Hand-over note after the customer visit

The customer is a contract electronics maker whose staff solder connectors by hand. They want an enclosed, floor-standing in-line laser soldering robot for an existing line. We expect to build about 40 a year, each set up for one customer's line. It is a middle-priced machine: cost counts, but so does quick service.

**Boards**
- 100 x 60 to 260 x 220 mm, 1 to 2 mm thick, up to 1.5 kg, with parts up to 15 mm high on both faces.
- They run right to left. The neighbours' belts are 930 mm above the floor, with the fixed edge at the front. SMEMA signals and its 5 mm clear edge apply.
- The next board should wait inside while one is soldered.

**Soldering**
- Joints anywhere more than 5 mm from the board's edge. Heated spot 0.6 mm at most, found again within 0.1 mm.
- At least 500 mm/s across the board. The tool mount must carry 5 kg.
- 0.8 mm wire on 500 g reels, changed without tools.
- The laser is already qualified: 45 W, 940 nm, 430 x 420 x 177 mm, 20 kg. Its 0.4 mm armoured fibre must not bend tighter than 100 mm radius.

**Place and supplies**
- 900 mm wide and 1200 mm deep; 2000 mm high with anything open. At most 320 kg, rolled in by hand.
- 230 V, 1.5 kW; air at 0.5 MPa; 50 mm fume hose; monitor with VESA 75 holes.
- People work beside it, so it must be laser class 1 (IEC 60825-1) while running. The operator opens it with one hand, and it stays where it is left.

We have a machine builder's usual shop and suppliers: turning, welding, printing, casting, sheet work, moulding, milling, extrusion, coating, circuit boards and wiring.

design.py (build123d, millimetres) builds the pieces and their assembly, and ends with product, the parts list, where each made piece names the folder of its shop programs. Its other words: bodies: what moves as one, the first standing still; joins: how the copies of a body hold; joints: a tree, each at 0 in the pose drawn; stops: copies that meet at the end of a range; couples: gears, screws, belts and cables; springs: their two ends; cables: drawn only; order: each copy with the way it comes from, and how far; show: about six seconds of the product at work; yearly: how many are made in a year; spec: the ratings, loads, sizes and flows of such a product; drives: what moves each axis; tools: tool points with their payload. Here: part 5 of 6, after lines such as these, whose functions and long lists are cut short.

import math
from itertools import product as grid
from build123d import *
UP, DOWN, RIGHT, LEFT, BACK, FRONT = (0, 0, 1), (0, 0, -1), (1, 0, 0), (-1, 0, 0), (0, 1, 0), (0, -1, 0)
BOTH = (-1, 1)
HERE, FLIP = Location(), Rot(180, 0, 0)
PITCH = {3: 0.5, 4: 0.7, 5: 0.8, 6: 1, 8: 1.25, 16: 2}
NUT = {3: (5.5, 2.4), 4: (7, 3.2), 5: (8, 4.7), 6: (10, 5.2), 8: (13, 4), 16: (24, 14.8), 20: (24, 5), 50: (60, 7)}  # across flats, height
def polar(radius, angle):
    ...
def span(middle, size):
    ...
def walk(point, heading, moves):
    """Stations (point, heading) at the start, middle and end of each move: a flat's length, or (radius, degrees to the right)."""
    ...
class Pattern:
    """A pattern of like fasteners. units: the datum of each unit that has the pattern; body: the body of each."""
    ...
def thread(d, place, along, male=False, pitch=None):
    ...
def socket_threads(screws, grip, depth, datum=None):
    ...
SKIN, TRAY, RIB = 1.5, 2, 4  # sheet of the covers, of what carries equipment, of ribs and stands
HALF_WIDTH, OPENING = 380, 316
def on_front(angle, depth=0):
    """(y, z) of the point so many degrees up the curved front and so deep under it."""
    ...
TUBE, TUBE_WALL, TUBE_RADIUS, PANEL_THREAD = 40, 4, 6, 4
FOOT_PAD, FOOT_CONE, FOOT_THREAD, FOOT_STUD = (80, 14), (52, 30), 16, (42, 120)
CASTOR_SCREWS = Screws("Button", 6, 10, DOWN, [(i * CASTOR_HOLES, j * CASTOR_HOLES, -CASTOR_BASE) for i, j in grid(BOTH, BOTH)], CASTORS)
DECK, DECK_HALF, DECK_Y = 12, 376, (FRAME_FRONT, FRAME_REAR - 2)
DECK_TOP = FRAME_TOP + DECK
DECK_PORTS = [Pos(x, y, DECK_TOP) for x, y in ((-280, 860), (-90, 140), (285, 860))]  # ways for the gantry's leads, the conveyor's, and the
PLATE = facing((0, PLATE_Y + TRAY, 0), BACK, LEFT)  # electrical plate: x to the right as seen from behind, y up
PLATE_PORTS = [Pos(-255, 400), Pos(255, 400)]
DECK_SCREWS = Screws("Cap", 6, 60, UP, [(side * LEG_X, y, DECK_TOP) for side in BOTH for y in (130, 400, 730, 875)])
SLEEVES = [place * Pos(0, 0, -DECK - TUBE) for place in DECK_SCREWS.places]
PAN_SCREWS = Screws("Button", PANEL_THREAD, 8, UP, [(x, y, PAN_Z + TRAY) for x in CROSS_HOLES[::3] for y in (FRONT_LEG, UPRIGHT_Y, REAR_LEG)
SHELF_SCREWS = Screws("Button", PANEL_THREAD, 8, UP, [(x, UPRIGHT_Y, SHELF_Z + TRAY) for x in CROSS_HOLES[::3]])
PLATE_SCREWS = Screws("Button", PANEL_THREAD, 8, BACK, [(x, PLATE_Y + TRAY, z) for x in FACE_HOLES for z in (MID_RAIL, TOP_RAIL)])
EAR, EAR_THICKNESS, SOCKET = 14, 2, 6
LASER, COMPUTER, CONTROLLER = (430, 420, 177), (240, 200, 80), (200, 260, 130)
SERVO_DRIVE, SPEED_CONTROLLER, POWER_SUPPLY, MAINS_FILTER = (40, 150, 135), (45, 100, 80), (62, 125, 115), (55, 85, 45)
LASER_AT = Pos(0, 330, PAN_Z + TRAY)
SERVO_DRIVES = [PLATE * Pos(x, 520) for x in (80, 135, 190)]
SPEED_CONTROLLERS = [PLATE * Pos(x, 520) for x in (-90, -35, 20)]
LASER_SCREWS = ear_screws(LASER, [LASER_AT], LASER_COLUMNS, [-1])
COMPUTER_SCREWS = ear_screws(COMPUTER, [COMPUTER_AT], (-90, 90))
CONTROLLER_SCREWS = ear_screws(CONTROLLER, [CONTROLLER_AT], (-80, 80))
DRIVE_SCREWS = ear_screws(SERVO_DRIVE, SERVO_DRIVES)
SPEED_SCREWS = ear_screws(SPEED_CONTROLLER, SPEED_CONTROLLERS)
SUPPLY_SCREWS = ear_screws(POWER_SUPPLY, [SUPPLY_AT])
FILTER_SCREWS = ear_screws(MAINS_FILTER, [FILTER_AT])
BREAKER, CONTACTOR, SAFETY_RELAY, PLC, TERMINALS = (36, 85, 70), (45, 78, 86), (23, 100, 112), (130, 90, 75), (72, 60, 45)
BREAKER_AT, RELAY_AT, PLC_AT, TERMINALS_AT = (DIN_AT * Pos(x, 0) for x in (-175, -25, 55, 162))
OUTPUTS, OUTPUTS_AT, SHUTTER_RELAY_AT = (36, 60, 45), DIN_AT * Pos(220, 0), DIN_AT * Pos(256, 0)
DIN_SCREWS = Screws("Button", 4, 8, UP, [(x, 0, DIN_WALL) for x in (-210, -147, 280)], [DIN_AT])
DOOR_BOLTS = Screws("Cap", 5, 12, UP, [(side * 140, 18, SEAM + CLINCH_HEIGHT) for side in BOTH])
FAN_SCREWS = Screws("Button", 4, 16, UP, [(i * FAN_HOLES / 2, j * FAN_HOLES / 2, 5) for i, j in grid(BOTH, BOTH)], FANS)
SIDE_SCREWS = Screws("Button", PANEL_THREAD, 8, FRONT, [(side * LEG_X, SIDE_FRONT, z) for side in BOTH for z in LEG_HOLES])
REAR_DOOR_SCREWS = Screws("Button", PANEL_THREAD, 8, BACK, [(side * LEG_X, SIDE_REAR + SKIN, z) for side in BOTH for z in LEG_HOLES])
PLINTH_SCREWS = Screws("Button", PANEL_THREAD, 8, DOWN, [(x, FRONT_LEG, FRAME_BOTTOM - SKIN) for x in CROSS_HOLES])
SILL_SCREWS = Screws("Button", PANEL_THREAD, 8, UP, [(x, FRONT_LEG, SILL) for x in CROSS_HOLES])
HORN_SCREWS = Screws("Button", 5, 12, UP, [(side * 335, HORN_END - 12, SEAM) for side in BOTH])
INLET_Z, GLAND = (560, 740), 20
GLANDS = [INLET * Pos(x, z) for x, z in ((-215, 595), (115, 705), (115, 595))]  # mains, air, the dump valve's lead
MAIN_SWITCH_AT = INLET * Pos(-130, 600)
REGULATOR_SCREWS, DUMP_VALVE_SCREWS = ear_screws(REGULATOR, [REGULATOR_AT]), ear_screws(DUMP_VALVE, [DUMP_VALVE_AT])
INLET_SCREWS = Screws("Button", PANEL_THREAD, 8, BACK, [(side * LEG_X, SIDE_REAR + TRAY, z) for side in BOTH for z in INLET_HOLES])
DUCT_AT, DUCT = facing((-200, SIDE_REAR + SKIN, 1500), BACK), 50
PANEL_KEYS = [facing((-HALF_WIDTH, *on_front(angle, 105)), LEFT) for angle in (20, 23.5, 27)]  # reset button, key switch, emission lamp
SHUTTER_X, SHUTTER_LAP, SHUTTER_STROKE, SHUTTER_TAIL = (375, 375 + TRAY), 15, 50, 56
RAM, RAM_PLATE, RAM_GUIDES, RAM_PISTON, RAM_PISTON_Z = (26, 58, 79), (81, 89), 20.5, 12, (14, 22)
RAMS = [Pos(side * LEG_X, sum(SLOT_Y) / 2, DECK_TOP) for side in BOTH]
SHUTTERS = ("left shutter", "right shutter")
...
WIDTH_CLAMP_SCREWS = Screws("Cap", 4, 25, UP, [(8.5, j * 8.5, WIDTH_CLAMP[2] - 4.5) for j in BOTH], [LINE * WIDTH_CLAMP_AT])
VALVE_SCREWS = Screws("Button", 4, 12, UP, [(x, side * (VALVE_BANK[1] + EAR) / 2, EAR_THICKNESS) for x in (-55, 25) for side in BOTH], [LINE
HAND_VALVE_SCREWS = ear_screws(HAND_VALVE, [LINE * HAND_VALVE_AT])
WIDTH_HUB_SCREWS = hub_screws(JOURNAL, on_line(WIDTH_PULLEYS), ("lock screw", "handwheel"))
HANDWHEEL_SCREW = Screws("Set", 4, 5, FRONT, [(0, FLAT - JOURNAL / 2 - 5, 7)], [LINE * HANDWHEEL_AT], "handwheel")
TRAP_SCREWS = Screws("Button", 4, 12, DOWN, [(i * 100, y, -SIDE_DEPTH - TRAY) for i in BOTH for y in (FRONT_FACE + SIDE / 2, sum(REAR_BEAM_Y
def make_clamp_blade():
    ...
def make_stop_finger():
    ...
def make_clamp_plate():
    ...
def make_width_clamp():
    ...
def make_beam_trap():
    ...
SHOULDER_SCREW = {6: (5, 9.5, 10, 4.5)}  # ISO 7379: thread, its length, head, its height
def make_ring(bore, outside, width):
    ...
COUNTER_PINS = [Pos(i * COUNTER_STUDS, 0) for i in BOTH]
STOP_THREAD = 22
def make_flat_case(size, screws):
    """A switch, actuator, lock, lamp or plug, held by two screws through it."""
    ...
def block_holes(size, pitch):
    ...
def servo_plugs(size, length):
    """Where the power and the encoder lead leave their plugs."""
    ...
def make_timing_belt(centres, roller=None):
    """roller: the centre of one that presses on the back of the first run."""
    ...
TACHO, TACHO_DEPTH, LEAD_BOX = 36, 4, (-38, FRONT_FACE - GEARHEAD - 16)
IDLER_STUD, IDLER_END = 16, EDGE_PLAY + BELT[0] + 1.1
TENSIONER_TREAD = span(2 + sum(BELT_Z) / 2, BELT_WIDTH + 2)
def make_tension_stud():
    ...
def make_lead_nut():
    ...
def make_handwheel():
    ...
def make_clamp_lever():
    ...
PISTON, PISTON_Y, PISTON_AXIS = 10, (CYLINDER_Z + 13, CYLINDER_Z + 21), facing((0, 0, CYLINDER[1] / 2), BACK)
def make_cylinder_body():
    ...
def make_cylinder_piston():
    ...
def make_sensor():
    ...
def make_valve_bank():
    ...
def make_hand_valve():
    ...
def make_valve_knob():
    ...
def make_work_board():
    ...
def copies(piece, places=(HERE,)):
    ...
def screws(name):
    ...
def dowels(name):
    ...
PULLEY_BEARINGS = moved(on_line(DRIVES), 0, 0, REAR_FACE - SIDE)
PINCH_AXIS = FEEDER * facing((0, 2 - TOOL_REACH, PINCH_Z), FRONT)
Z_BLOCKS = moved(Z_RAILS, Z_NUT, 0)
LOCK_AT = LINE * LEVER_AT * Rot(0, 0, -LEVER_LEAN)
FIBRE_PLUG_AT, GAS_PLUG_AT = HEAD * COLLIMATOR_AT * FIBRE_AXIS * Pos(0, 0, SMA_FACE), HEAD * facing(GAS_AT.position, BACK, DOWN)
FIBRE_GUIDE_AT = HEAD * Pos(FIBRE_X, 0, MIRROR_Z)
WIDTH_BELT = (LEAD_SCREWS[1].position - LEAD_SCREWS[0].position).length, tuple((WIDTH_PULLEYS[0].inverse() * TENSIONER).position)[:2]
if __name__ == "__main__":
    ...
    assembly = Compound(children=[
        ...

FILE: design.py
        *copies(make_lead_nut(), on_line(LEAD_SCREWS)),  # Lead nut
        LINE * WIDTH_PULLEYS[0] * make_timing_belt(*WIDTH_BELT),  # Width belt-1
        LINE * TENSIONER * make_tension_stud(),  # Tension stud-1
        LINE * TENSIONER * Pos(0, 0, TENSIONER_TREAD[0]) * make_ring(6.05, IDLER, BELT_WIDTH + 2),  # Tension roller-1
        LINE * HANDWHEEL_AT * make_handwheel(),  # Handwheel-1
        LINE * make_clamp_plate(),  # Clamp plate-1
        LINE * WIDTH_CLAMP_AT * make_width_clamp(),  # Width clamp-1
        LOCK_AT * make_clamp_lever(),  # Clamp lever-1
        *copies(make_cylinder_body(), on_line(CYLINDERS)),  # Cylinder body
        *copies(make_cylinder_piston(), on_line(CYLINDERS)),  # Cylinder piston
        *copies(make_stop_finger(), on_line(CYLINDERS[::5])),  # Stop finger
        *copies(make_clamp_blade(), on_line(inside(CLAMP_X, 0, rail) for rail in (0, 1))),  # Clamp blade
        *copies(make_sensor(), on_line(SENSORS)),  # Board sensor
        LINE * AMPLIFIER_AT * make_flat_case(AMPLIFIER, AMPLIFIER_SCREWS),  # Sensor amplifier-1
        LINE * VALVE_BANK_AT * make_valve_bank(),  # Valve bank-1
        LINE * HAND_VALVE_AT * make_hand_valve(),  # Hand valve-1
        LINE * HAND_VALVE_AT * make_valve_knob(),  # Valve knob-1
        LINE * make_beam_trap(),  # Beam trap-1
        LINE * Pos(WORK_X, 0, 0) * make_work_board(),  # Work board-1

        *screws("Button screw M3x6, thread lock"),  # Button screw M3x6, thread lock
        *screws("Button screw M3x8, thread lock"),  # Button screw M3x8, thread lock
        *screws("Button screw M3x14, thread lock"),  # Button screw M3x14, thread lock
        *screws("Button screw M4x6, thread lock"),  # Button screw M4x6, thread lock
        *screws("Button screw M4x8, thread lock"),  # Button screw M4x8, thread lock
        *screws("Button screw M4x10, thread lock"),  # Button screw M4x10, thread lock
        *screws("Button screw M4x12, thread lock"),  # Button screw M4x12, thread lock
        *screws("Button screw M4x16, thread lock"),  # Button screw M4x16, thread lock
        *screws("Button screw M5x8"),  # Button screw M5x8
        *screws("Button screw M5x12"),  # Button screw M5x12
        *screws("Button screw M6x10"),  # Button screw M6x10
        *screws("Button screw M6x12"),  # Button screw M6x12
        *screws("Cap screw M3x8"),  # Cap screw M3x8
        *screws("Cap screw M3x10"),  # Cap screw M3x10
        *screws("Cap screw M3x12"),  # Cap screw M3x12
        *screws("Cap screw M3x16"),  # Cap screw M3x16
        *screws("Cap screw M3x20"),  # Cap screw M3x20
        *screws("Cap screw M3x25"),  # Cap screw M3x25
        *screws("Cap screw M4x12"),  # Cap screw M4x12
        *screws("Cap screw M4x16"),  # Cap screw M4x16
        *screws("Cap screw M4x20"),  # Cap screw M4x20
        *screws("Cap screw M4x25"),  # Cap screw M4x25
        *screws("Cap screw M4x30"),  # Cap screw M4x30
        *screws("Cap screw M4x40"),  # Cap screw M4x40
        *screws("Cap screw M5x8"),  # Cap screw M5x8
        *screws("Cap screw M5x12"),  # Cap screw M5x12
        *screws("Cap screw M5x16"),  # Cap screw M5x16
        *screws("Cap screw M5x20"),  # Cap screw M5x20
        *screws("Cap screw M5x25"),  # Cap screw M5x25
        *screws("Cap screw M6x16"),  # Cap screw M6x16
        *screws("Cap screw M6x20"),  # Cap screw M6x20
        *screws("Cap screw M6x25"),  # Cap screw M6x25
        *screws("Cap screw M6x60"),  # Cap screw M6x60
        *screws("Cap screw M8x30"),  # Cap screw M8x30
        *screws("Countersunk screw M4x16"),  # Countersunk screw M4x16
        *screws("Countersunk screw M5x16"),  # Countersunk screw M5x16
        *screws("Countersunk screw M5x20"),  # Countersunk screw M5x20
        *screws("Countersunk screw M6x25"),  # Countersunk screw M6x25
        *screws("Countersunk screw M8x30"),  # Countersunk screw M8x30
        *screws("Set screw M3x3, thread lock"),  # Set screw M3x3, thread lock
        *screws("Set screw M3x4, thread lock"),  # Set screw M3x4, thread lock
        *screws("Set screw M4x5, thread lock"),  # Set screw M4x5, thread lock
        *screws("Set screw M4x10, thread lock"),  # Set screw M4x10, thread lock
        *dowels("Dowel 4x12"),  # Dowel 4x12
        *dowels("Dowel 6x16"),  # Dowel 6x16
    ])


# ---------------------------------------------------------------- product

WHITE, NAVY, GREY, FRAME_GREY = "#eeede8 paint", "#1a1f55 paint", "#b9b4ab paint", "#3c3f44 paint"
BLACK, BRIGHT, ANODISED, BLACK_PLASTIC, CASE_GREY = "#1c2226 paint", "aluminium", "#1c2226 anodised", "#17191b plastic", "#9a9da0 paint"
S235, DC01, DX51D = "mild steel S235", "steel DC01", "galvanised steel DX51D"
AL_PLATE, AL_SHEET, AL_PROFILE = "aluminium 6061-T6", "aluminium 5052-H32", "aluminium 6063-T6"


def made(material, finish, *names):
    return {name: {"folder": name.lower().replace(" ", "_"), "material": material, "finish": finish} for name in names}


def bought(name, finish, grams, threads=(), **more):
    return {"bought": name, "finish": finish, "grams": grams, **({"threads": list(threads)} if threads else {}), **more}


def unit(name, **parts):
    """The parts of one bought unit: (finish, grams) or (finish, grams, threads) for each."""
    return {part.replace("_", " "): bought(name, *rest) for part, rest in parts.items()}


def each(name, *numbers):
    return [f"{name}-{n}" for n in numbers or (1,)]


def first(count, *names):
    return [f"{name}-{n + 1}" for name in names for n in range(count)]


def one(*names):
    return first(1, *names)


def point(place, *offset):
    return [round(v, 3) for v in (place * Pos(*offset or (0, 0, 0))).position]


def way(place, along=UP):
    return [round(v, 4) for v in (place * Pos(*along)).position - place.position]


def ring_nut(sheet):
    return [thread(STOP_THREAD, HERE, (-sheet - 0.1, -18), False, 1.5)]


HEAD_THREAD = [thread(STOP_THREAD, HERE, (0, -16), True, 1.5)]
PIECES = {
    **made(S235, FRAME_GREY, "Leg", "Side rail", "Bolt sleeve", "Cross rail", "Upright", "Foot plate"),
    **made(DX51D, "zinc steel", "Floor pan", "Shelf", "Electrical plate", "Panel bracket", "X chain tray", "Y chain tray"),
    **made(DC01, WHITE, "Right side panel", "Left side panel", "Fascia", "Rear door", "Inlet panel", "Right cheek", "Left cheek", "Cheek band", "Slot ledge",
           "Roof", "Roof skirt", "Niche", "Niche side"),
    **made(S235, WHITE, "Cheek rib", "Monitor stand"),
    **made(S235, "zinc steel", "Y chain arm", "Fibre bracket"),
    **made("steel C45", "blackened steel", "Bearing retainer"),
    **made(DC01, NAVY, "Front door", "Plinth", "Apron"),
    **made(DC01, GREY, "Rear panel", "Reel hatch"),
    **made(DC01, BLACK, "Left shutter", "Right shutter"),
    **made(AL_SHEET, NAVY, "Hood skin", "Hood arm", "Hood grip", "Grip end", "Window frame"),
    **made("acrylic", "#4f9a2a plastic", "Hood window"),  # laser-protective filter grade for 940 nm
    **made("rubber EPDM", "black rubber", "Hood seal"),
    **made("foam", "black rubber", "Top seal", "Side seal", "Pocket seal"),
    **made(AL_PROFILE, BRIGHT, "X beam"),
    **made(AL_PLATE, "#565b5c paint", "Front post"),
    **made(AL_PLATE, WHITE, "Rear post"),
    **made(AL_SHEET, "#dedcd6 paint", "X cover", "Z cover"),
    **made(AL_SHEET, ANODISED, "Head cover", "Tool yoke", "Beam trap", "Post brace"),
    **made(AL_PLATE, BRIGHT, "Deck", "Y drive beam", "Y idle beam", "Slider", "Nut bracket", "Bearing block", "Y motor plate", "X motor plate", "Hanger",
           "Carriage deck", "Tool post", "Feeder plate", "Pinch lever", "Spring seat", "Conveyor leg", "Front plate", "Rear rail", "Rear beam", "Short bed",
           "Long bed", "Drive pulley", "Sliding pulley", "Clamp plate", "Width clamp"),
    **made(AL_PLATE, ANODISED, "Z back plate", "Z side plate", "Z top plate", "Z motor plate", "Z bottom plate", "Z slide", "Head plate", "Optics casing",
           "Mirror tube", "Lens barrel", "Retaining ring", "Nozzle", "Fibre block", "Fibre holder", "Edge guide"),
    **made("stainless steel 304", "stainless steel", "Fibre guide", "Clamp blade", "Stop finger", "Pinch spring"),
    **made("stainless steel 303", "stainless steel", "Drive shaft", "Reel pivot"),
    **made("stainless steel 420", "stainless steel", "Feed roller"),
    **made("FR4", "green plastic", "Feeder board"),

    **{pattern.name: {"bought": pattern.standard} for pattern in Pattern.patterns},
    **{name: {"bought": size} for name, size in {
        "Foot nut": "ISO4032 M16", "Deck nut": "ISO4032 M6", "Counter nut": "ISO4032 M3", "Window nut": "ISO4032 M4", "Stand nut": "ISO4032 M5",
        "Tensioner nut": "ISO4032 M5", "Earth nut": "ISO4032 M5", "Socket nut": "ISO4035 M8x1", "Buffer nut": "ISO4035 M8", "Clinch nut": "CLINCH M5",
        "Tray nut": "CLINCH M4", "Door pin": "STUD M4x10", "Window stud": "STUD M4x12", "Stand stud": "STUD M5x12", "Earth stud": "STUD M5x12",
        "Hatch stud": "STUD M5x12", "Hatch nut": "DIN466 M5"}.items()},
    **{f"{name} {ring} ring": {"bought": f"BEARING {size}"} for name, size in (("Bearing", 608), ("Pulley bearing", 6803), ("Pinch bearing", 623))
       for ring in ("inner", "outer")},
    **unit("angular contact ball bearing 708, 8 x 22 x 7, for paired mounting", Thrust_bearing_inner_ring=("steel", 4), Thrust_bearing_outer_ring=("steel", 8)),

    **unit("steel levelling foot M16 with 80 mm rubber pad, 10 kN", Levelling_foot=("blackened steel", 280, [thread(FOOT_THREAD, HERE, FOOT_STUD, True)]),
           Foot_pad=(BLACK_PLASTIC, 70)),
    **unit("swivel castor 50 mm, 100 kg", Castor_fork=(BLACK, 190), Castor_wheel=(BLACK_PLASTIC, 45)),
    "Fan": bought("fan 120 x 25, 24 V 4 W", BLACK_PLASTIC, 170, socket_threads(FAN_SCREWS, 5 + SKIN, 12)),
    "Fan cover": bought("louvred finger guard for a 120 mm fan", BLACK_PLASTIC, 55),
    "Door catch": bought("push-to-open magnetic catch 20 mm on an M4 stud, 15 N, 12 mm throw", "zinc steel", 30, [thread(PANEL_THREAD, HERE, (0, -8), True)]),
    "Cable gland": bought("cable gland M20 x 1.5", BLACK_PLASTIC, 12, [thread(GLAND, HERE, (0, -10), True, 1.5)]),
    "Gland nut": bought("gland lock nut M20 x 1.5", BLACK_PLASTIC, 2, [thread(GLAND, HERE, (0, NUT[GLAND][1]), False, 1.5)]),
    "Line socket": bought("SMEMA panel socket, 14 poles, M20 x 1.5", BLACK_PLASTIC, 15, [thread(GLAND, HERE, (0, -14), True, 1.5)]),
    "Network socket": bought("RJ45 panel coupler, M20 x 1.5", BLACK_PLASTIC, 15, [thread(GLAND, HERE, (0, -14), True, 1.5)]),
    "Duct spigot": bought("bulkhead spigot M50 x 1.5 for a 50 mm fume hose", BLACK_PLASTIC, 40, [thread(DUCT, HERE, (0, -30), True, 1.5)]),
    "Duct nut": bought("lock nut M50 x 1.5", BLACK_PLASTIC, 10, [thread(DUCT, HERE, (0, NUT[DUCT][1]), False, 1.5)]),
    **unit("LCD hour counter 72 x 36, 24 V", Hour_counter=(BLACK_PLASTIC, 60, [thread(3, pin, (0, -8), True) for pin in COUNTER_PINS]),
           Counter_display=("#85878a plastic", 4)),
    "Stop disc": bought("yellow emergency stop disc 60 mm", "#f2b414 plastic", 3),
    "Stop button": bought("emergency stop mushroom head 40 mm, turn to release", "#e8200f plastic", 40, HEAD_THREAD),
    "Stop contact block": bought("contact block, 2 NC, 24 V 3 A, with ring nut", BLACK_PLASTIC, 35, ring_nut(SKIN)),

    "Reset button": bought("blue push button head, 22 mm fixing", "#2a62b8 plastic", 18, HEAD_THREAD),
    "Key switch": bought("key switch head, 22 mm fixing, key free when off", "nickel", 45, HEAD_THREAD),
    "Panel contact block": bought("contact block, 2 NO, 24 V 3 A, with ring nut", BLACK_PLASTIC, 35, ring_nut(SKIN)),
    "Emission lamp": bought("amber lens head, 22 mm fixing", "#f2a014 plastic", 15, HEAD_THREAD),
    "Lamp block": bought("LED block, 24 V 0.4 W, with ring nut", BLACK_PLASTIC, 30, ring_nut(SKIN)),
    "Main switch handle": bought("rotary handle of a main switch, 22 mm fixing, for a padlock", "#c0281e plastic", 30, HEAD_THREAD),
    "Main switch": bought("main switch, 2 poles, 230 V 16 A, with ring nut", BLACK_PLASTIC, 70, ring_nut(TRAY)),
    **unit("12.1 inch monitor, VESA 75, 24 V 15 W", Monitor=("#2c3a44 plastic", 1900, socket_threads(MONITOR_SCREWS, RIB, 7)), Screen=("#5f86b8 plastic", 100)),
    "Mouse": bought("cordless mouse", "#f2f2f0 plastic", 85),
    "Keypad": bought("cordless teaching keypad", BLACK_PLASTIC, 110),
    **unit("spring-assisted torque hinge, spring 8 N m, friction 4 N m", Hinge_case=("zinc steel", 330, socket_threads(HINGE_SCREWS, RIB, 12)),
           Hinge_shaft=("zinc steel", 70, socket_threads(ARM_SCREWS, ARM, 10))),
    "Hood buffer": bought("steel stop pin with a urethane tyre, 16 x 9, on an M8 stud", "black rubber", 14,
                          [thread(BUFFER_STUD[0], HERE, (0, -BUFFER_STUD[1]), True)]),
    "Interlock switch": bought("coded magnetic safety switch, 2 channels, 24 V", BLACK_PLASTIC, 30),
    "Work lamp": bought("LED machine lamp in an aluminium case, 24 V 2 W", BRIGHT, 30),
    "Interlock actuator": bought("coded actuator for a safety switch", BLACK_PLASTIC, 12),
    "Guard lock": bought("electromagnetic guard lock, 500 N, lock monitored on 2 channels, 24 V 6 W", BLACK_PLASTIC, 160),
    "Lock armature": bought("steel armature plate in a plastic carrier", BLACK_PLASTIC, 60),
    **unit("guided double-acting air cylinder, bore 12, stroke 50, 0.5 MPa", Shutter_cylinder=(BRIGHT, 280, socket_threads(RAM_SCREWS, DECK, 10)),
           Shutter_piston=("steel", 120, socket_threads(SHUTTER_SCREWS, TRAY, RAM_PLATE[1] - RAM_PLATE[0]))),
    "Shutter switch": bought("inductive safety switch, 2 channels, 24 V", BLACK_PLASTIC, 40),
    "Roof plug": bought("keyed plug and surface socket, 4 poles, 24 V 3 A", BLACK_PLASTIC, 45),

    "Laser unit": bought("fibre-coupled diode laser unit, 45 W at 940 nm, air-cooled, 230 V 400 W, with gate, 0 to 10 V, RS-232 and interlock inputs", CASE_GREY,
                         20000),
    "Laser keeper": bought("shoulder screw 6 x 2.3, M4, with a 12 mm head", "zinc steel", 4, [thread(4, HERE, (0, -6), True)]),
    "Computer": bought("fanless industrial computer, 230 V 60 W", CASE_GREY, 3000),
    "Motion controller": bought("four-axis motion controller with laser gate and 0 to 10 V outputs, 230 V 40 W", CASE_GREY, 3500),
    "Servo drive": bought("servo drive, 230 V 200 W, 1.5 A, 5 A peak, with safe torque off", CASE_GREY, 800),
    "Speed controller": bought("speed controller for a 6 W motor, 230 V", CASE_GREY, 200),
    "Power supply": bought("power supply, 230 V to 24 V 10 A, with four separately fused outputs", CASE_GREY, 1000),
    "Mains filter": bought("mains filter 250 V 10 A", "zinc steel", 300),
    "Filter regulator": bought("air filter and regulator with gauge, 0.5 MPa", CASE_GREY, 300),
    "Dump valve": bought("monitored soft-start and dump valve, 3/2, 24 V 2 W", CASE_GREY, 280),
    "DIN rail": bought("top-hat rail EN 60715, 35 x 7.5 x 510", "zinc steel", 175),
    "Circuit breaker": bought("circuit breaker with 30 mA residual current trip, 2 poles, 230 V 10 A", "#e4e4e0 plastic", 240),
    "Contactor": bought("contactor, 4 poles and a mirror contact, 230 V 9 A, coil 24 V", "#e4e4e0 plastic", 330),
    "Safety relay": bought("safety relay, 2 channels, 24 V", "#f2c814 plastic", 190),
    "PLC": bought("PLC, 24 V, 24 inputs and 16 outputs", "#55585c plastic", 450),
    "Terminal block": bought("terminal block, 12 ways, 230 V 20 A", "#8c8f92 plastic", 110),
    "Output terminals": bought("three-level terminal block, 18 ways, 24 V 10 A", "#8c8f92 plastic", 80),
    "Toothed washer": bought("toothed lock washer DIN 6798 A 5.3", "zinc steel", 0.3),
    "Grommet": bought("rubber grommet 4 x 8 for 1.5 mm sheet", "black rubber", 0.3, material="rubber"),
    "Niche grommet": bought("slit rubber grommet 7 x 24 for 2 mm sheet", "black rubber", 2.5, material="rubber"),
    "Plate grommet": bought("rubber grommet 58 x 64 for 2 mm sheet", "black rubber", 4, material="rubber"),
    "Brace grommet": bought("rubber grommet 26 x 32 for 3 mm sheet", "black rubber", 2, material="rubber"),
    "Deck grommet": bought("rubber grommet 58 x 64 for 12 mm plate", "black rubber", 11, material="rubber"),
    "Earth lug": bought("earth ring terminal M5", "brass", 2),

    "Guide rail": bought("linear guide rail HGR15 x 440", "steel", 640),
    "Guide block": bought("linear guide block HGH15CA", "steel", 180, [thread(4, hole, (0, -BLOCK_THREAD[4])) for hole in block_holes(BLOCK, BLOCK_HOLES)]),
    "Z guide rail": bought("linear guide rail MGN12 x 155", "steel", 100),
    "Z guide block": bought("linear guide block MGN12H", "steel", 54, [thread(3, hole, (0, -BLOCK_THREAD[3])) for hole in block_holes(Z_BLOCK, Z_BLOCK_HOLES)]),
    **unit("ball screw 12 x 10 with nut, ends machined", Ball_nut=("steel", 150),
           Ball_screw=("steel", 330, [thread(JOURNAL, Pos(0, 0, FIXED_END + 2 * BEARING_WIDTH), (0, LOCK_NUT), True, 1)])),
    **unit("ball screw 12 x 5 with nut, ends machined", Z_ball_nut=("steel", 150),
           Z_ball_screw=("steel", 169, [thread(JOURNAL, Pos(0, 0, Z_FIXED_END + 2 * BEARING_WIDTH), (0, LOCK_NUT), True, 1)])),
    "Bearing lock nut": bought("bearing lock nut M8 x 1", "blackened steel", 6, [thread(JOURNAL, HERE, (0, LOCK_NUT), False, 1)]),
    "Bumper": bought("urethane bumper ring 22 x 14 x 8", "black rubber", 2, material="rubber"),
    "Limit sensor": bought("flat inductive sensor 10 x 27 x 5, range 3 mm on all metals (factor 1), normally closed, 24 V, repeats to 0.02", BLACK_PLASTIC, 4),
    "Z limit sensor": bought("flat inductive sensor 10 x 27 x 8, range 3 mm on all metals (factor 1), normally closed, 24 V, repeats to 0.02", BLACK_PLASTIC, 6),
    "Y coupling": bought("clamp disc coupling 30 x 32, bores 6 and 14, 3 N m", BRIGHT, 48),
    "X coupling": bought("clamp disc coupling 20 x 26, bores 6 and 8, 1.2 N m", BRIGHT, 18),
    **unit("AC servo motor 200 W, 0.64 N m, 3000 rpm, 17 bit multi-turn encoder", Y_servo_stator=(BLACK, 640), Y_servo_rotor=("steel", 200)),
    **unit("AC servo motor 100 W, 0.32 N m, 3000 rpm, 17 bit multi-turn encoder", X_servo_stator=(BLACK, 320), X_servo_rotor=("steel", 90)),
    **unit("AC servo motor 100 W, 0.32 N m, 3000 rpm, 17 bit multi-turn encoder, 24 V brake 0.48 N m", Z_servo_stator=(BLACK, 560), Z_servo_rotor=("steel", 90)),
    "Z screw pulley": bought("timing pulley GT3, 20 teeth, bore 6", BRIGHT, 10, socket_threads(Z_HUB_SCREWS[0], -1 - FLAT, 5)),
    "Timing pulley": bought("timing pulley GT3, 20 teeth, bore 8", BRIGHT, 9, socket_threads(Z_HUB_SCREWS[1], -FLAT, 4)),
    "Z belt": bought("timing belt GT3 150 x 6", "black rubber", 3, material="rubber"),
    **unit("spring-applied brake 32 x 22, 24 V 5 W, 0.2 N m", Screw_brake=(BLACK, 100),
           Brake_hub=("steel", 22, socket_threads(BRAKE_HUB_SCREW, -1 - FLAT, 5))),
    "Width belt": bought("timing belt GT3 633 x 6", "black rubber", 10, material="rubber"),
    "Drag chain bracket": bought("end bracket with strain relief for a 40 x 18 drag chain", BLACK_PLASTIC, 12,
                                 [thread(4, hole, (0, CHAIN_END[1])) for hole in CHAIN_HOLES]),

    "Lens": bought("achromat 25.4, f 60, back focus 54.3, corrected and coated for 600 to 1000 nm", "clear", 11, material="glass"),
    "Relay lens": bought("achromat 20, f 35, back focus 31, coated to block 940 nm", "clear", 4, material="glass"),
    "Protective glass": bought("window 24 x 2, coated for 940 nm", "clear", 2, material="glass"),
    "Dichroic mirror": bought("elliptical dichroic mirror 25 x 35 x 2, 45 degrees, 940 nm", "clear", 3, material="glass"),
    "Camera": bought("C-mount camera 29 mm, 1/2 inch, lockable back focus, 24 V 3 W", BLACK, 65, [thread(C_MOUNT[0], HERE, (0, 6), False, C_MOUNT[1])]),
    "Collimator": bought("reflective fibre collimator, f 50.8, with SMA 905 receptacle", BLACK, 85,
                         [thread(SMA[0], FIBRE_AXIS, (SMA_FACE, SMA_FACE - SMA_PLUG[0] - 2), True, SMA[1])]),
    "Fibre boot": bought("rubber bend-relief sleeve for a 9 mm cable on a 1/2 inch tube", "black rubber", 4, material="rubber"),
    "Fibre plug": bought("SMA 905 plug of an armoured 400 um laser fibre, NA 0.22", "stainless steel", 10, [thread(SMA[0], HERE, (0, -SMA_PLUG[0]), False, SMA[1])]),
    **unit("three-way miniature dovetail stage, 4 mm each way, with locks", Needle_adjuster=(BLACK, 45, socket_threads(ADJUSTER_SCREWS, YOKE, 6)),
           Adjuster_slide=(BLACK, 3)),
    "Gas fitting": bought("push-in run tee M5 for 3 mm hose", "nickel", 4, [thread(5, HERE, (0, -4), True)]),
    "Service socket": bought("M8 panel socket, 4 poles, with cap", "nickel", 6, [thread(8, HERE, (0, -9), True, 1)]),
    "Solder needle": bought("solder feed needle for 0.8 mm wire", "stainless steel", 2),
    "Air jet": bought("air jet tube 3 mm", "stainless steel", 2),
    "Wire guide": bought("wire guide tube for 0.8 mm wire", "stainless steel", 1),
    **unit("DC gear motor 25 mm with encoder, 24 V 3 W, 80 rpm, 0.15 N m", Feed_motor=("steel", 95, socket_threads(FEED_MOTOR_SCREWS, 4.5, 5, FEED_AXIS)),
           Feed_motor_shaft=("steel", 9)),
    "Lever pivot": bought("shoulder screw ISO 7379, 6 x 20, M5", "blackened steel", 8, [thread(5, HERE, (0, -SHOULDER_SCREW[LEVER_PIN][1]), True)]),
    "Reel knob": bought("knurled thumb screw DIN 653 M5 x 10", "stainless steel", 11, [thread(5, HERE, (0, -REEL_KNOB[2]), True)]),
    "Wire sensor": bought("wire motion sensor for 0.3 to 1.2 mm wire, 5 V, open collector", BLACK_PLASTIC, 20, socket_threads(WIRE_SENSOR_SCREWS, FEEDER_PLATE, 6)),
    "Solder reel": bought("reel of 0.8 mm solder wire, 500 g", "#a9adb2 plastic", 520, prop=True),
    "Board spacer": bought("hexagon spacer M3 x 10, male and female", "brass", 2,
                           [thread(3, HERE, (0, 0.5 - TOP_DECK), True), thread(3, HERE, (PCB_SPACER, PCB_SPACER - 6))]),

    **unit("speed-controlled gear motor, 60 mm, 230 V 6 W, 12.5:1, 0.4 N m", Gearmotor=("#2b3835 paint", 1050), Gearmotor_shaft=("steel", 20),
           Tachometer_cover=("#12806a plastic", 5)),
    **unit("flanged idler 16 mm with ball bearing on an M5 stud", Idler_stud=("stainless steel", 5, [thread(5, HERE, (0, -IDLER_STUD), True)]),
           Idler_wheel=("stainless steel", 6)),
    **unit("belt tension roller 16 mm with ball bearing on an M5 stud", Tension_stud=("stainless steel", 12, [thread(5, HERE, (0, -IDLER_STUD), True)]),
           Tension_roller=("stainless steel", 10)),
    **{f"{zone} belt": bought(f"endless antistatic flat belt 3 x 1, {zone.lower()} zone", "#26302b plastic", 3, material="rubber")
       for zone in ("Exit", "Work", "Entry")},
    **unit("lead screw Tr10 x 2 with flanged nut, ends machined", Lead_screw=("steel", 190), Lead_nut=("brass", 22)),
    "Guide shaft": bought("hardened shaft 12 h6 x 293, both ends tapped M6", "steel", 255,
                          [*socket_threads(SHAFT_FRONT_SCREWS, SIDE, 14), *socket_threads(SHAFT_REAR_SCREWS, SIDE, 14)]),
    "Linear bushing": bought("flanged linear ball bushing LMK12", "steel", 55),
    "Stop collar": bought("clamp collar 12 x 24 x 10", "blackened steel", 24),
    "Handwheel": bought("handwheel 60 mm, bore 8", BLACK_PLASTIC, 50, socket_threads(HANDWHEEL_SCREW, -0.5, 5)),
    "Clamp lever": bought("clamp lever M5 x 15 with brass tip", "#f2491c paint", 35, [thread(5, HERE, (15, 0), True)]),
    **unit("guided air cylinder with spring return, bore 10, stroke 10, 0.5 MPa", Cylinder_body=(BRIGHT, 55),
           Cylinder_piston=("steel", 20, socket_threads(LIFT_SCREWS, BLADE, CYLINDER_PLATE))),
    "Board sensor": bought("diffuse photoelectric sensor, 24 V", BLACK_PLASTIC, 12),
    "Sensor amplifier": bought("amplifier with threshold trimmer for a photoelectric sensor, 24 V", BLACK_PLASTIC, 15),
    "Valve bank": bought("bank of one 5/2 and four 3/2 solenoid valves with throttles, 24 V 1 W each", "#ddd8cc plastic", 320),
    **unit("hand shut-off valve for 6 mm hose", Hand_valve=(CASE_GREY, 40), Valve_knob=("#8e1616 plastic", 5)),
    "Work board": bought("circuit board 100 x 250 to be soldered", "#1d5c38 plastic", 95, prop=True),
}

ZONE_BELTS = ("Exit belt", "Work belt", "Entry belt")


def rings(name, ring, *numbers):
    return each(f"{name} {ring} ring", *numbers)


BODIES = {
    "cabinet": [],
    "hood": [*one("Hood skin", "Hood grip", "Hood window", "Window frame", "Interlock actuator", "Lock armature"),
             *first(2, "Hood arm", "Hinge shaft", "Grip end"), *first(4, "Window stud", "Window nut")],
    "left shutter": ["Shutter piston-1", "Left shutter-1"],
    "right shutter": ["Shutter piston-2", "Right shutter-1"],
    "bridge": [*first(4, "Guide block"), *first(2, "Slider", "Hanger"), *each("Guide rail", 3), *each("Bearing block", 3, 4), *each("Bearing retainer", 3, 4),
               *each("Bumper", 3, 4), *one("Nut bracket", "Ball nut", "Y chain arm", "X beam", "X motor plate", "X servo stator", "X cover", "X chain tray"),
               *each("Drag chain bracket", 2, 3), *each("Limit sensor", 3, 4), *rings("Thrust bearing", "outer", 3, 4), *rings("Bearing", "outer", 2)],
    "carriage": [*each("Guide block", 5, 6), *each("Slider", 3), *each("Nut bracket", 2), *each("Ball nut", 2), *each("Bearing retainer", 5, 6),
                 *each("Bumper", 5, 6), *one("Z back plate", "Z top plate", "Z motor plate", "Z bottom plate", "Z servo stator", "Z belt", "Z cover"),
                 *one("Carriage deck", "Feeder plate", "Feed motor", "Lever pivot", "Spring seat", "Pinch spring", "Reel pivot", "Reel knob", "Wire sensor"),
                 *one("Feeder board", "Screw brake"), *first(2, "Z side plate", "Z guide rail", "Z limit sensor", "Wire guide"), *first(6, "Board spacer"),
                 *each("Tool post", 3, 4), *each("Drag chain bracket", 4), *rings("Thrust bearing", "outer", 5, 6), *rings("Bearing", "outer", 3)],
    "head": [*one("Z slide", "Z ball nut", "Head plate", "Optics casing", "Mirror tube", "Dichroic mirror", "Relay lens", "Camera", "Lens barrel", "Lens",
                  "Retaining ring", "Nozzle", "Protective glass", "Gas fitting", "Fibre block", "Collimator", "Fibre plug", "Fibre holder", "Fibre guide",
                  "Fibre boot", "Head cover", "Service socket", "Socket nut", "Tool yoke", "Needle adjuster", "Adjuster slide", "Solder needle", "Air jet"),
             *first(2, "Z guide block", "Grommet", "Tool post"), *each("Nut bracket", 3)],
    **{f"{axis.lower()} screw": [*drive, *each("Bearing lock nut", k + 1), *rings("Thrust bearing", "inner", 2 * k + 1, 2 * k + 2),
                                 *rings("Bearing", "inner", k + 1)]
       for k, (axis, drive) in enumerate((("Y", one("Ball screw", "Y coupling", "Y servo rotor")), ("X", ["Ball screw-2", *one("X coupling", "X servo rotor")]),
                                          ("Z", one("Z ball screw", "Z screw pulley", "Brake hub"))))},
    "z rotor": one("Z servo rotor", "Timing pulley"),
    "feed roller": one("Feed motor shaft", "Feed roller"),
    "pinch lever": one("Pinch lever", "Pinch bearing inner ring"),
    "pinch wheel": one("Pinch bearing outer ring"),
    "reel": one("Solder reel"),
    "rear rail": [*one("Rear rail"), *first(2, "Linear bushing", "Lead nut"), *each("Edge guide", 2), *each("Short bed", 3, 4), *each("Long bed", 2),
                  *each("Idler stud", *range(10, 19)), *each("Tensioner nut", 4, 5, 6), *(f"{belt}-2" for belt in ZONE_BELTS),
                  *rings("Pulley bearing", "outer", 1, 2, 3), *each("Cylinder body", 4, 5, 6)],
    **{f"zone {n} shaft": [f"{name}-{n}" for name in ("Gearmotor shaft", "Drive pulley", "Drive shaft")] + rings("Bearing", "inner", 3 + n) for n in (1, 2, 3)},
    **{f"zone {n} pulley": each("Sliding pulley", n) + rings("Pulley bearing", "inner", n) for n in (1, 2, 3)},
    **{f"idler {n + 1}": each("Idler wheel", n + 1) for n in range(len(IDLERS))},
    "lock screw": ["Lead screw-1", "Timing pulley-2", *rings("Bearing", "inner", 7, 9)],
    "handwheel": ["Lead screw-2", "Timing pulley-3", "Handwheel-1", *rings("Bearing", "inner", 8, 10)],
    "width lock": one("Clamp lever"),
    "tension roller": one("Tension roller"),
    "stopper": ["Cylinder piston-1", "Stop finger-1"],
    "front clamp": [*each("Cylinder piston", 2, 3), "Clamp blade-1"],
    "rear clamp": [*each("Cylinder piston", 4, 5), "Clamp blade-2"],
    "rear stopper": ["Cylinder piston-6", "Stop finger-2"],
    "work": one("Work board"),
}
for pattern in Pattern.patterns:
    for copy, body in zip(pattern.copies, pattern.bodies):
        BODIES[body].append(copy)


def joined(kind, ones, others):
    """Joins each of the ones to its fellow among the others, or all to a single one."""
    return [[a, b, kind] for a, b in zip(ones, others * len(ones) if len(others) == 1 else others)]


CHEEKS = one("Left cheek", "Right cheek")
TRAY_OF_NUT = {f"Tray nut-{n + 1}": tray for n, tray in enumerate(tray for tray, places in TRAY_NUTS.items() for _ in places)}
POST_NAMES = [f"{end} post-{n}" for n in (1, 2) for end in ("Front", "Rear")]
PRESSED_DOWELS = {POST_FOOT_DOWELS: POST_NAMES, POST_TOP_DOWELS: POST_NAMES, BEARING_DOWELS: one("Y drive beam") * 4 + one("X beam") * 4,
                  Y_PLATE_DOWELS: one("Y drive beam"), X_PLATE_DOWELS: one("X beam"), BEAM_DOWELS: one("X beam"), Z_MOUNT_DOWELS: each("Slider", 3),
                  Z_BACK_DOWELS: each("Z side plate", 1, 1, 2, 2), HEAD_DOWELS: one("Z slide")}
DIN_DEVICES = [*one("Circuit breaker", "PLC", "Terminal block", "Output terminals"), *first(2, "Contactor", "Safety relay")]

JOINS = [
    *joined("weld", first(4, "Foot plate"), first(4, "Leg")),
    *joined("weld", first(4, "Side rail") * 2, each("Leg", 1, 2, 1, 2, 3, 4, 3, 4)),
    *joined("weld", first(8, "Bolt sleeve"), each("Side rail", 3) * 4 + each("Side rail", 4) * 4),
    *joined("weld", first(2, "Upright") * 2, first(4, "Side rail")),
    *(join for n in (1, 2) for join in joined("weld", first(8, "Cross rail"), [f"Leg-{n}", f"Side rail-{n}", f"Leg-{n + 2}", f"Leg-{n}", f"Upright-{n}",
                                                                               f"Leg-{n}", f"Side rail-{n + 2}", f"Leg-{n + 2}"])),
    *joined("weld", first(2, "Cheek band", "Slot ledge"), CHEEKS * 2),
    *joined("weld", first(2, "Cheek rib"), first(2, "Cheek band")),
    *joined("weld", [*one("Niche"), *first(2, "Niche side", "Roof skirt")], one("Roof")),
    *joined("weld", first(2, "Niche side"), one("Niche")),
    *joined("weld", [*first(2, "Hood arm", "Grip end"), *one("Hood grip")], one("Hood skin")),
    *joined("weld", first(2, "Grip end"), one("Hood grip")),
    *joined("press", first(11, "Clinch nut"), [CHEEKS[0]] * 3 + [CHEEKS[1]] * 3 + one("Roof", "Roof", "Electrical plate", "Apron", "Apron")),
    *([nut, tray, "press"] for nut, tray in TRAY_OF_NUT.items()),
    *joined("press", first(2, "Door pin"), one("Fascia")),
    *joined("press", first(4, "Stand stud"), one("Niche")),
    *joined("press", first(len(EARTHED_COVERS), "Earth stud"), list(EARTHED_COVERS)),
    *joined("press", first(2, "Hatch stud"), one("Rear panel")),
    *joined("press", first(4, "Window stud"), one("Hood skin")),
    *(join for pins, seats in PRESSED_DOWELS.items() for join in joined("press", pins.copies, seats)),
    *joined("magnet", first(2, "Door catch"), one("Front door")),
    *joined("glue", one("Hood seal", "Top seal", "Dichroic mirror", "Relay lens", "Protective glass", "Fibre boot"),
            one("Apron", "Roof", "Mirror tube", "Mirror tube", "Nozzle", "Fibre guide")),
    *joined("glue", first(6, "Bumper"), [*first(5, "Bearing retainer"), *one("Z bottom plate")]),
    *joined("glue", first(2, "Side seal", "Pocket seal"), first(2, "Cheek rib") * 2),
    *joined("rests", one("Mouse", "Keypad"), one("Niche")),
    *joined("snap", DIN_DEVICES, one("DIN rail")),
    *joined("clamp", one("Y coupling", "X coupling") * 2, [*first(2, "Ball screw"), *one("Y servo rotor", "X servo rotor")]),
    *joined("clamp", first(4, "Stop collar"), each("Guide shaft", 1, 1, 2, 2)),
    *joined("press", first(10, "Bearing inner ring"), [*first(2, "Ball screw"), *one("Z ball screw"), *first(3, "Drive shaft"), *first(2, "Lead screw") * 2]),
    *joined("press", first(3, "Pulley bearing inner ring"), first(3, "Sliding pulley")),
    *joined("press", first(3, "Pulley bearing outer ring"), one("Rear rail")),
]


def joint(name, kind, on, place, travel=None, moves=None, along=UP, **more):
    return {"name": name, "type": kind, "on": on, "moves": moves or name, "at": point(place), "axis": way(place, along),
            **({"range": list(travel)} if travel else {}), **more}


LIFTS = {"stopper": (1,), "front clamp": (2, 3), "rear clamp": (4, 5), "rear stopper": (6,)}  # their cylinders
WIDTH_RANGE, WORK_OUT = (LEAST_WIDTH - WIDTH, 0), -HALF_WIDTH - WORK_X - WORK[0] / 2
RANGES = {"y": span(Y_MIDDLE - HEAD_Y, TRAVEL + 2 * OVERRUN), "x": span(-HEAD_X, TRAVEL + 2 * OVERRUN),
          "z": (Z_LIFT - Z_TRAVEL - OVERRUN, Z_LIFT + OVERRUN - NIP)}
JOINTS = [
    joint("y", "slide", "cabinet", SLIDERS[0], RANGES["y"], "bridge", RIGHT),
    joint("x", "slide", "bridge", SLIDERS[2], RANGES["x"], "carriage", RIGHT),
    joint("z", "slide", "carriage", Z_BLOCKS[0], RANGES["z"], "head", RIGHT),
    *(joint(f"{axis} screw", "hinge", on, end) for axis, on, end in zip("yxz", ("cabinet", "bridge", "carriage"), FIXED_ENDS)),
    joint("z rotor", "hinge", "carriage", Z_MOTOR),
    joint("hood", "hinge", "cabinet", HINGES[1], (0, HOOD_OPEN), holds_by=["Hinge case-2", "Hinge shaft-2"]),
    joint("feed roller", "hinge", "carriage", FEED_AXIS),
    joint("pinch lever", "hinge", "carriage", FEEDER * LEVER_AXIS, (0, LEVER_LIFT)),
    joint("pinch wheel", "hinge", "pinch lever", PINCH_AXIS),
    joint("reel", "hinge", "carriage", FEEDER * REEL_AT),
    # The lock is free after this much of a turn; nothing keeps it from being turned further
    joint("width lock", "screw", "cabinet", LOCK_AT, (0, LEVER_LEAN), pitch=PITCH[5]),
    joint("width", "slide", "cabinet", LINE * GUIDE_SHAFTS[0] * Pos(0, 0, REAR_FACE), WIDTH_RANGE, "rear rail",
          after={"width lock": LEVER_LEAN, "work": WORK_OUT}, holds_by=["Clamp lever-1", "Lead screw-1"]),
    *(joint(name, "hinge", "cabinet", LINE * screw) for name, screw in zip(("lock screw", "handwheel"), LEAD_SCREWS)),
    *(joint(f"zone {k + 1} shaft", "hinge", "cabinet", LINE * drive) for k, drive in enumerate(DRIVES)),
    *(joint(f"zone {k + 1} pulley", "hinge", "rear rail", bearing) for k, bearing in enumerate(PULLEY_BEARINGS)),
    *(joint(f"idler {k + 1}", "hinge", RAIL_BODIES[k // 9], LINE * idler) for k, idler in enumerate(IDLERS)),
    joint("tension roller", "hinge", "cabinet", LINE * TENSIONER * Pos(0, 0, TENSIONER_TREAD[0])),
    *(joint(name, "slide", RAIL_BODIES[n > 3], LINE * CYLINDERS[n - 1] * PISTON_AXIS * Pos(0, 0, PISTON_Y[1]), (0, STROKE)) for name, (*_, n) in LIFTS.items()),
    *(joint(name, "slide", "cabinet", ram * Pos(0, 0, RAM_PISTON_Z[1]), (0, SHUTTER_STROKE)) for name, ram in zip(SHUTTERS, RAMS)),
    joint("work", "slide", "cabinet", LINE * Pos(WORK_X, 0, 0), (WORK_OUT, 0), along=RIGHT, comes_out=True),
]

STOPS = [
    *({"joint": axis, "at": at, "between": [nut, f"Bumper-{2 * k + n}"]}
      for k, (axis, nut) in enumerate(zip(RANGES, ("Ball nut-1", "Ball nut-2", "Z ball nut-1")))
      for at, n in zip(RANGES[axis], (2, 1))),
    {"joint": "hood", "at": 0, "between": ["Hood arm-2", "Hood buffer-2"]},
    {"joint": "hood", "at": HOOD_OPEN, "between": ["Hood skin-1", "Hood seal-1"]},
    {"joint": "pinch lever", "at": 0, "between": ["Pinch bearing outer ring-1", "Feed roller-1"]},
    {"joint": "pinch lever", "at": LEVER_LIFT, "between": ["Pinch lever-1", "Spring seat-1"]},
    *({"joint": "width", "at": at, "between": [f"Linear bushing-{k + 1}", f"Stop collar-{2 * k + n}"]}
      for k in (0, 1) for at, n in zip(WIDTH_RANGE, (1, 2))),
    *({"joint": name, "at": at, "between": [f"Cylinder piston-{numbers[-1]}", f"Cylinder body-{numbers[-1]}"]} for name, numbers in LIFTS.items()
      for at in (0, STROKE)),
    *({"joint": name, "at": at, "between": [f"Shutter piston-{k + 1}", f"Shutter cylinder-{k + 1}"]} for k, name in enumerate(SHUTTERS)
      for at in (0, SHUTTER_STROKE)),
]

COUPLES = [
    {"follows": "y screw", "drive": "y", "ratio": -360 / LEAD, "between": ["Ball screw-1", "Ball nut-1"], "unit": True},
    {"follows": "x screw", "drive": "x", "ratio": -360 / LEAD, "between": ["Ball screw-2", "Ball nut-2"], "unit": True},
    {"follows": "z screw", "drive": "z", "ratio": -360 / Z_LEAD, "between": ["Z ball screw-1", "Z ball nut-1"], "unit": True},
    {"follows": "z rotor", "drive": "z screw", "between": ["Timing pulley-1", "Z screw pulley-1"], "belt": "Z belt-1"},
    {"follows": "pinch wheel", "drive": "feed roller", "between": ["Pinch bearing outer ring-1", "Feed roller-1"], "friction": True},
    {"follows": "handwheel", "drive": "width", "ratio": -360 / LEAD_SCREW_PITCH, "between": ["Lead screw-2", "Lead nut-2"], "unit": True},
    {"follows": "lock screw", "drive": "handwheel", "between": ["Timing pulley-2", "Timing pulley-3"], "belt": "Width belt-1"},
    {"follows": "tension roller", "drive": "handwheel", "between": ["Tension roller-1", "Timing pulley-3"], "belt": "Width belt-1", "crossed": True},
    *({"follows": f"zone {n} pulley", "drive": f"zone {n} shaft", "ratio": 1, "between": [f"Sliding pulley-{n}", f"Drive shaft-{n}"]} for n in (1, 2, 3)),
    *({"follows": f"idler {9 * rail + 3 * zone + k}", "drive": f"zone {zone + 1} {('shaft', 'pulley')[rail]}", "belt": f"{belt}-{rail + 1}", "crossed": k == 3,
       "between": [f"Idler wheel-{9 * rail + 3 * zone + k}", f"{('Drive', 'Sliding')[rail]} pulley-{zone + 1}"]} for rail in (0, 1)
      for zone, belt in enumerate(ZONE_BELTS) for k in (1, 2, 3)),
]

# Forces at the joints: motor torque x 2 pi x 0.9 / lead for the screws, 0.5 MPa on each piston, less a 5 N spring in those of the conveyor
DRIVEN = [
    {"joint": "y", "by": one("Y servo stator", "Y servo rotor"), "rated": 360, "peak": 1080, "speed": 500},
    {"joint": "x", "by": one("X servo stator", "X servo rotor"), "rated": 180, "peak": 540, "speed": 500},
    {"joint": "z", "by": one("Z servo stator", "Z servo rotor"), "rated": 340, "peak": 1020, "speed": 200, "brake": True},
    {"joint": "feed roller", "by": one("Feed motor", "Feed motor shaft"), "rated": 0.15, "peak": 0.4, "speed": 480},
    *({"joint": f"zone {n} shaft", "by": [f"Gearmotor-{n}", f"Gearmotor shaft-{n}"], "rated": 0.4, "peak": 0.5, "speed": 720} for n in (1, 2, 3)),
    # Each clamp has a second cylinder of the same force beside the one listed
    *({"joint": name, "by": [f"Cylinder body-{n}", f"Cylinder piston-{n}"], "rated": 34, "peak": 34, "speed": 100} for name, (*_, n) in LIFTS.items()),
    *({"joint": name, "by": [f"Shutter cylinder-{k + 1}", f"Shutter piston-{k + 1}"], "rated": 56, "peak": 56, "speed": 150} for k, name in enumerate(SHUTTERS)),
]


def cable(d, *legs, finish="black rubber", radius=None):
    """Each leg is a body and the corners that it carries; every corner is rounded to the radius, or else to four diameters where there is room."""
    corners = [(body, Vector(corner)) for body, *points in legs for corner in points]
    runs = [b - a for (_, a), (_, b) in zip(corners, corners[1:])]
    through = [(*corners[0], runs[0])]
    for (body, corner), before, after in zip(corners[1:], runs, runs[1:]):
        slope = math.tan(math.radians(before.get_angle(after) / 2))
        setback = radius * slope if radius else min(4 * d * slope, 0.49 * before.length, 0.49 * after.length)
        through += [(body, corner - before.normalized() * setback, before),
                    (body, corner + after.normalized() * setback, after)] if setback > 1 else [(body, corner, before)]
    through.append((*corners[-1], runs[-1]))
    return {"d": d, "finish": finish, "through": [[body, [round(v, 1) for v in at], [round(v, 3) for v in heading.normalized()]]
                                                  for body, at, heading in through]}


def fixed(d, *corners, finish="black rubber"):
    return cable(d, ("cabinet", *corners), finish=finish)


def terminal(place, size, up, plane=870, across=0):
    """From a device on the electrical plate back to a wiring plane."""
    x, y, z = point(place, across, up, size[2] + (0 if size in (BREAKER, CONTACTOR, SAFETY_RELAY, PLC, TERMINALS, OUTPUTS) else SOCKET))
    return [(x, y, z), (x, plane, z)]


def bridged(d, start, end):
    return fixed(d, *start, *reversed(end))


def rear_socket(place, size, across, reach=50):
    return [point(place, across, size[1] / 2 + SOCKET + out, size[2] / 2) for out in (0, reach)]


def lead(place, start, out):
    """The start of a lead on a unit, and its first corner."""
    return [point(place, *start), point(place, *(Vector(start) + Vector(out)))]


def behind(place, depth, reach=40):
    """From the back of something that is set into a panel."""
    return lead(place, (0, 0, -depth), (0, 0, -reach))


def to_laser(d, place, size, across, socket):
    """From a unit on the shelf down through its window."""
    (x, y, z), end = rear_socket(place, size, across)[0], rear_socket(LASER_AT, LASER, socket)
    return fixed(d, (x, y, z), (x, end[1][1] - 60, z), (socket, end[1][1], z), *reversed(end))


def earth(name, *between, to="Electrical plate-1"):
    start, end = (lead(EARTHED[piece], (16, 0, 3), (20, 0, 10)) for piece in (name, to))
    return fixed(3, *start, *between, *reversed(end), finish=EARTH_GREEN)


def plate_port(side, k):
    """Forward through one of the electrical plate's two ports, in its k-th place."""
    x, _, z = point(PLATE * PLATE_PORTS[side < 0], *polar(20, 40 * k))
    return [(x, 800, z), (x, 620, z)]


def deck_port(port, k, top, radius=20):
    x, y, _ = point(DECK_PORTS[port], *polar(radius, 30 * k))
    return [(x, y, 590), (x, y, top)]


def to_conveyor(side, k, top=720):
    *_, (x, y, _) = through_plate = plate_port(side, k)
    return [*through_plate, (x, y, 590), *deck_port(1, k, top)]


def under_braces(k):
    """Rearward on the deck, through the ports of both braces."""
    x, _, z = point(BRACES[0] * BRACE_PORTS[0], *polar(8, 60 * k))
    return [(x, 300, z), (x, 810, z)]


def to_rib(source, side, k, place, size, angle):
    """From the conveyor's port into a cheek, and up behind its rib."""
    x, low = side * (OPENING + 8 + 2 * k), 700 + 5 * k
    return fixed(4, *source, *to_conveyor(side, 4 + k, low), (x, 105, low), *((x, *on_front(a, 70)) for a in range(8, int(angle) - 6, 7)),
                 (x, *on_front(angle - 3, 100)), *reversed(lead(place, (size[0] / 2, 0, 7), (33, 0, 0))))


def to_panel_key(source, k):
    end = behind(PANEL_KEYS[k], 46, 22)
    return fixed(3, *source, *to_conveyor(-1, k, 705 + 4 * k), (-325, 110 + 4 * k, 705 + 4 * k), (-325, *on_front(12, 105 + 4 * k)),
                 (-325, *on_front(18, 135 + 4 * k)), *reversed(end))


def to_shutter_switch(k, side):
    start = lead(SHUTTER_SWITCHES[k], (0, -SHUTTER_SWITCH[1] / 2, 9), (0, -20, 0))
    x, y, _ = start[0]
    return fixed(4, *start, (x, y + 60, 720), (x, 880, 720), *reversed(deck_port(2 * k, 3, 720, 24)),
                 *reversed(terminal(SHUTTER_RELAY_AT, SAFETY_RELAY, 20 - 6 * k)))


def to_shutter(k, side, high):
    """A hose to the lower or the upper port of a shutter's cylinder."""
    start, lane = point(LINE * VALVE_BANK_AT, side * (10 + 8 * high) - 10, -VALVE_BANK[1] / 2, 20), 692 + 6 * high
    x, y, z = point(RAMS[k], -side * RAM[0] / 2, 0, lane - DECK_TOP + SHUTTER_STROKE * high)
    return fixed(4, start, (*start[:2], lane), (start[0], y, lane), *([(x - side * 40, y, lane), (x - side * 40, y, z)] if high else []), (x, y, z),
                 finish=BLUE_HOSE)


def chain_loop(place, radius, lead, across, bodies, loop_on):
    """A lane of a drag chain: through the fixed bracket, round the loop and out of the moving bracket."""
    low = (CHAIN_END[1] + CHAIN[1] - CHAIN_WALL) / 2
    high, turn = 2 * radius + CHAIN[1] - low, (CHAIN_RUNS + lead) / 2
    arc = [point(place, turn + offset.X, across, (low + high) / 2 + offset.Y) for offset in (polar(1.04 * (high - low) / 2, a) for a in range(-75, 76, 30))]
    return [(bodies[0], point(place, -LEAD_IN, across, low)), (bodies[loop_on], *arc), (bodies[1], point(place, lead - LEAD_IN, across, high))]


LEAD_IN, LANES = 22, range(-16, 17, 4)
DOWN_THE_ARM, BEHIND_THE_BEAM = -220, -262  # x of the leads beside the Y chain's arm, and below the Y chain's tray


def riser(k):
    """Up beside the left rear post."""
    return deck_port(0, k, 1408 + 6 * k, 13)


def y_chain(k):
    """From the top of the riser through the Y chain, and down behind the X beam."""
    (_, (_, _, z)), lane = riser(k), X_CHAIN_AT.position.Y + LANES[k] + 3
    entry, loop, leaving = chain_loop(Y_CHAIN_AT, Y_CHAIN_RADIUS, Y_CHAIN_LEAD, LANES[k], ("cabinet", "bridge"), 0)
    turn, (_, y, top) = entry[1][1], leaving[1]
    return [("cabinet", (-294, 800, z), (-294, turn, z)), entry, loop, leaving,
            ("bridge", (DOWN_THE_ARM + 6, y, top - 30), (DOWN_THE_ARM + 2, lane, top - 50), (DOWN_THE_ARM, lane, 1345), (BEHIND_THE_BEAM, lane, 1305))]


def x_chain(k):
    entry, loop, leaving = chain_loop(X_CHAIN_AT, X_CHAIN_RADIUS, X_CHAIN_LEAD, LANES[k], ("bridge", "carriage"), 1)
    return [("bridge", (BEHIND_THE_BEAM, *entry[1][1:])), loop, leaving]


def on_z_unit(*corners):
    return ("carriage", *(point(Z_UNIT, *corner) for corner in corners))


def on_head(*corners):
    return ("head", *(point(HEAD, *corner) for corner in corners))


def past_feeder(k):
    """Forward on the feeder's left, then flat enough to pass under the monitor's niche."""
    height = 216 + 5 * (k - 3)
    return [(-82, X_CHAIN_AT.position.Y - HEAD_Y + LANES[k], height), (-69, 270, height), (-69, 228, height), (-69 - 5 * (k - 3), 192, 205)]


def to_carriage(d, k, source, *legs, **look):
    return cable(d, ("cabinet", *source, *riser(k)), *y_chain(k), *x_chain(k), *legs, **look)


def to_bridge(d, k, source, across, up, *end):
    """Along the back of the X beam and forward through its port."""
    x, z, lane = X_BEAM_PORT.position.X + across, X_RAIL_Z + X_BEAM_PORT.position.Y + up, X_CHAIN_AT.position.Y + LANES[k]
    return cable(d, ("cabinet", *source, *riser(k)), *y_chain(k),
                 ("bridge", (BEHIND_THE_BEAM, lane, 1178), (x - 40, lane + 15, 1178), (x, lane + 15, z), (x, 705, z), *end))


def to_x_motor(k):
    x, y, z = point(X_MOTOR, *servo_plugs(SERVO_100, SERVO_LENGTH)[k])
    return to_bridge(4, k, terminal(SERVO_DRIVES[1], SERVO_DRIVE, 20 + 25 * k), 8 * k - 4, -3, (x, y, z - 16), (x, y, z))


def beside_rail(k):
    """From a limit sensor of Y or X to the strip of bed that the guide blocks clear."""
    return lead(LIMITS[k], (0, -LIMIT[1] / 2, 2.5), (0, -12 - 3 * (k % 2), 0))


def through_z_port(k, y, z, *end):
    *lane, (x, _, top) = past_feeder(k)
    return on_z_unit(*lane, (x, 192, top), (x, y, top), (x, y, z), *end)


def to_z_motor(k):
    x, y, z = 2.5 - SERVO_100[0] / 2 - SOCKET, Z_MOTOR_Y + 4 * k, Z_PORT.position.Z + 5 * BOTH[k]
    end = Z_MOTOR_SEAT + servo_plugs(SERVO_100, SERVO_LENGTH + BRAKE_LENGTH)[k].Z + 8 * BOTH[k]
    return to_carriage(4, k + 3, terminal(SERVO_DRIVES[2], SERVO_DRIVE, 20 + 25 * k), through_z_port(k + 3, y, z, (x, y, z), (x, y, end)))


def to_y_motor(k):
    x, y, z = point(Y_MOTOR, *servo_plugs(SERVO_200, SERVO_LENGTH)[k])
    return fixed(5, *terminal(SERVO_DRIVES[0], SERVO_DRIVE, 20 + 25 * k), *deck_port(0, 4 + k, z + 32, 25), (x, y, z + 32), (x, y, z))


def to_gearmotor(k, side, low, loop=22):
    x, y, z = point(LINE * DRIVES[k], 13 * side, LEAD_BOX[0] + 5, LEAD_BOX[1])
    return fixed(5, *terminal(SPEED_CONTROLLERS[k], SPEED_CONTROLLER, -25), *to_conveyor(1, k, low), (x + loop * side, y, low), (x + loop * side, y, z), (x, y, z))


def to_sensor(k, drop):
    x, y, z = point(LINE * SENSORS[k], 0, 3, SENSOR[2])
    return fixed(3, *terminal(PLC_AT, PLC, 12, across=20 * k - 20), *to_conveyor(-1, 3 + k, 750), (-100, y + 24, 750 - 5 * k), (drop, y + 24, 750),
                 (drop, y + 24, z), *([(x, y + 24, z)] if drop != x else []), (x, y, z))


def cylinder_port(k, side):
    x, y, z = point(LINE * CYLINDERS[k], 0, CYLINDER_Z + 8, CYLINDER[1] / 2)
    return x + side * CYLINDER[0] / 2, y, z


def to_cylinder(lane, k, body):
    """Between the beam trap and the cylinders' feet, and up into the port."""
    (x, y, z), start, aisle = cylinder_port(k, -1), point(LINE * VALVE_BANK_AT, -VALVE_BANK[0] / 2, 8, 6 + 6 * lane), -TRAP_HALF - 76 + 5 * lane
    low = PASS_LINE - SIDE_DEPTH + 2.5
    return cable(4, ("cabinet", start, (aisle, *start[1:]), (aisle, BOARD_EDGE - 10, start[2])),
                 (body, (aisle, y, low), (x - 25, y, low), (x - 10, y, z), (x, y, z)))


def fibre():
    """Held by a gland on the right rear post and by the head's guide tube, the armoured fibre stands between them in a free arch of 820."""
    x, y, _ = FIBRE_GLAND_AT.position
    rising = cable(FIBRE, ("cabinet", *rear_socket(LASER_AT, LASER, 130, 74), (130, 710, 134), (130, 886, 134), (285, 886, 480), (285, 862, 600), (285, 862, 760),
                           (x, y, 1000), point(FIBRE_GLAND_AT, 0, 0, 60)), radius=FIBRE_RADIUS)
    end, bend = FIBRE_TUBE_Y[1], (FIBRE_BEND, 45)
    tail = point(FIBRE_PLUG_AT, 0, 0, SMA_PLUG[1])[1] - HEAD_Y
    guided = [["head", point(FIBRE_GUIDE_AT, 0, at.X, at.Y), way(HERE, (0, *tuple(polar(1, heading))[:2]))]
              for at, heading in walk((end, FIBRE_BEND + 50), -90, [50, bend, bend, end - FIBRE_BEND - tail])]
    return {**rising, "through": [*rising["through"], ["bridge", [150, HEAD_Y + end + 5, 1505], list(LEFT)], *guided]}


def drag_chain(place, radius, lead, bodies, loop_on):
    bands = []
    for side in BOTH:
        across = side * (CHAIN[0] / 2 - 1)
        (_, start), loop, (_, end) = chain_loop(place, radius, lead, across, bodies, loop_on)
        shift = Vector(way(place, RIGHT)) * (LEAD_IN + CHAIN_END[0])
        bands.append(cable(7, (bodies[0], Vector(start) + shift), loop, (bodies[1], Vector(end) + shift), finish=BLACK_PLASTIC))
    return bands


MAINS_IN, AIR_IN, VALVE_IN = ([point(gland, 0, 0, z) for z in (75, -depth)] for gland, depth in zip(GLANDS, (100, 70, 50)))
SWITCH_TERMINALS = [behind(MAIN_SWITCH_AT * Pos(x, 0), 46, 60) for x in (-8, 8)]
LASER_SOCKETS = [[*rear_socket(LASER_AT, LASER, x, 70), (x, 640, 134), (x, 870, 134)] for x in (-40, -10, 10)]  # mains, interlock, emission lamp
Z_LIMIT_LEADS = [[tuple((Z_UNIT.inverse() * sensor * Pos(Z_LIMIT[0] / 2 + out, 0, 4)).position) for out in (0, 12)] for sensor in Z_LIMITS]
FEEDER_SOCKETS = [point(PCB_AT, *plug, PCB[2] + 1) for plug in FEEDER_PLUGS]
HAND_VALVE_PORTS = [[point(LINE * HAND_VALVE_AT, HAND_VALVE[0] / 2 + out, y, 12) for out in (0, 26 + y)] for y in (-6, 6)]
BANK_PORTS = [[point(LINE * VALVE_BANK_AT, -VALVE_BANK[0] / 2 - out, y, z) for out in (0, 26)] for y, z in ((-6, 8), (-6, 20), (0, 38))]
HEAD_LOOP = [(-84, 60, 200), (-94, 36, 176), (-130, 22, 132), (-154, 10, 144), (-130, 4, 172), (-60, 4, 177)]
BLUE_HOSE, EARTH_GREEN = "#2a62b8 plastic", "#8fb52a plastic"
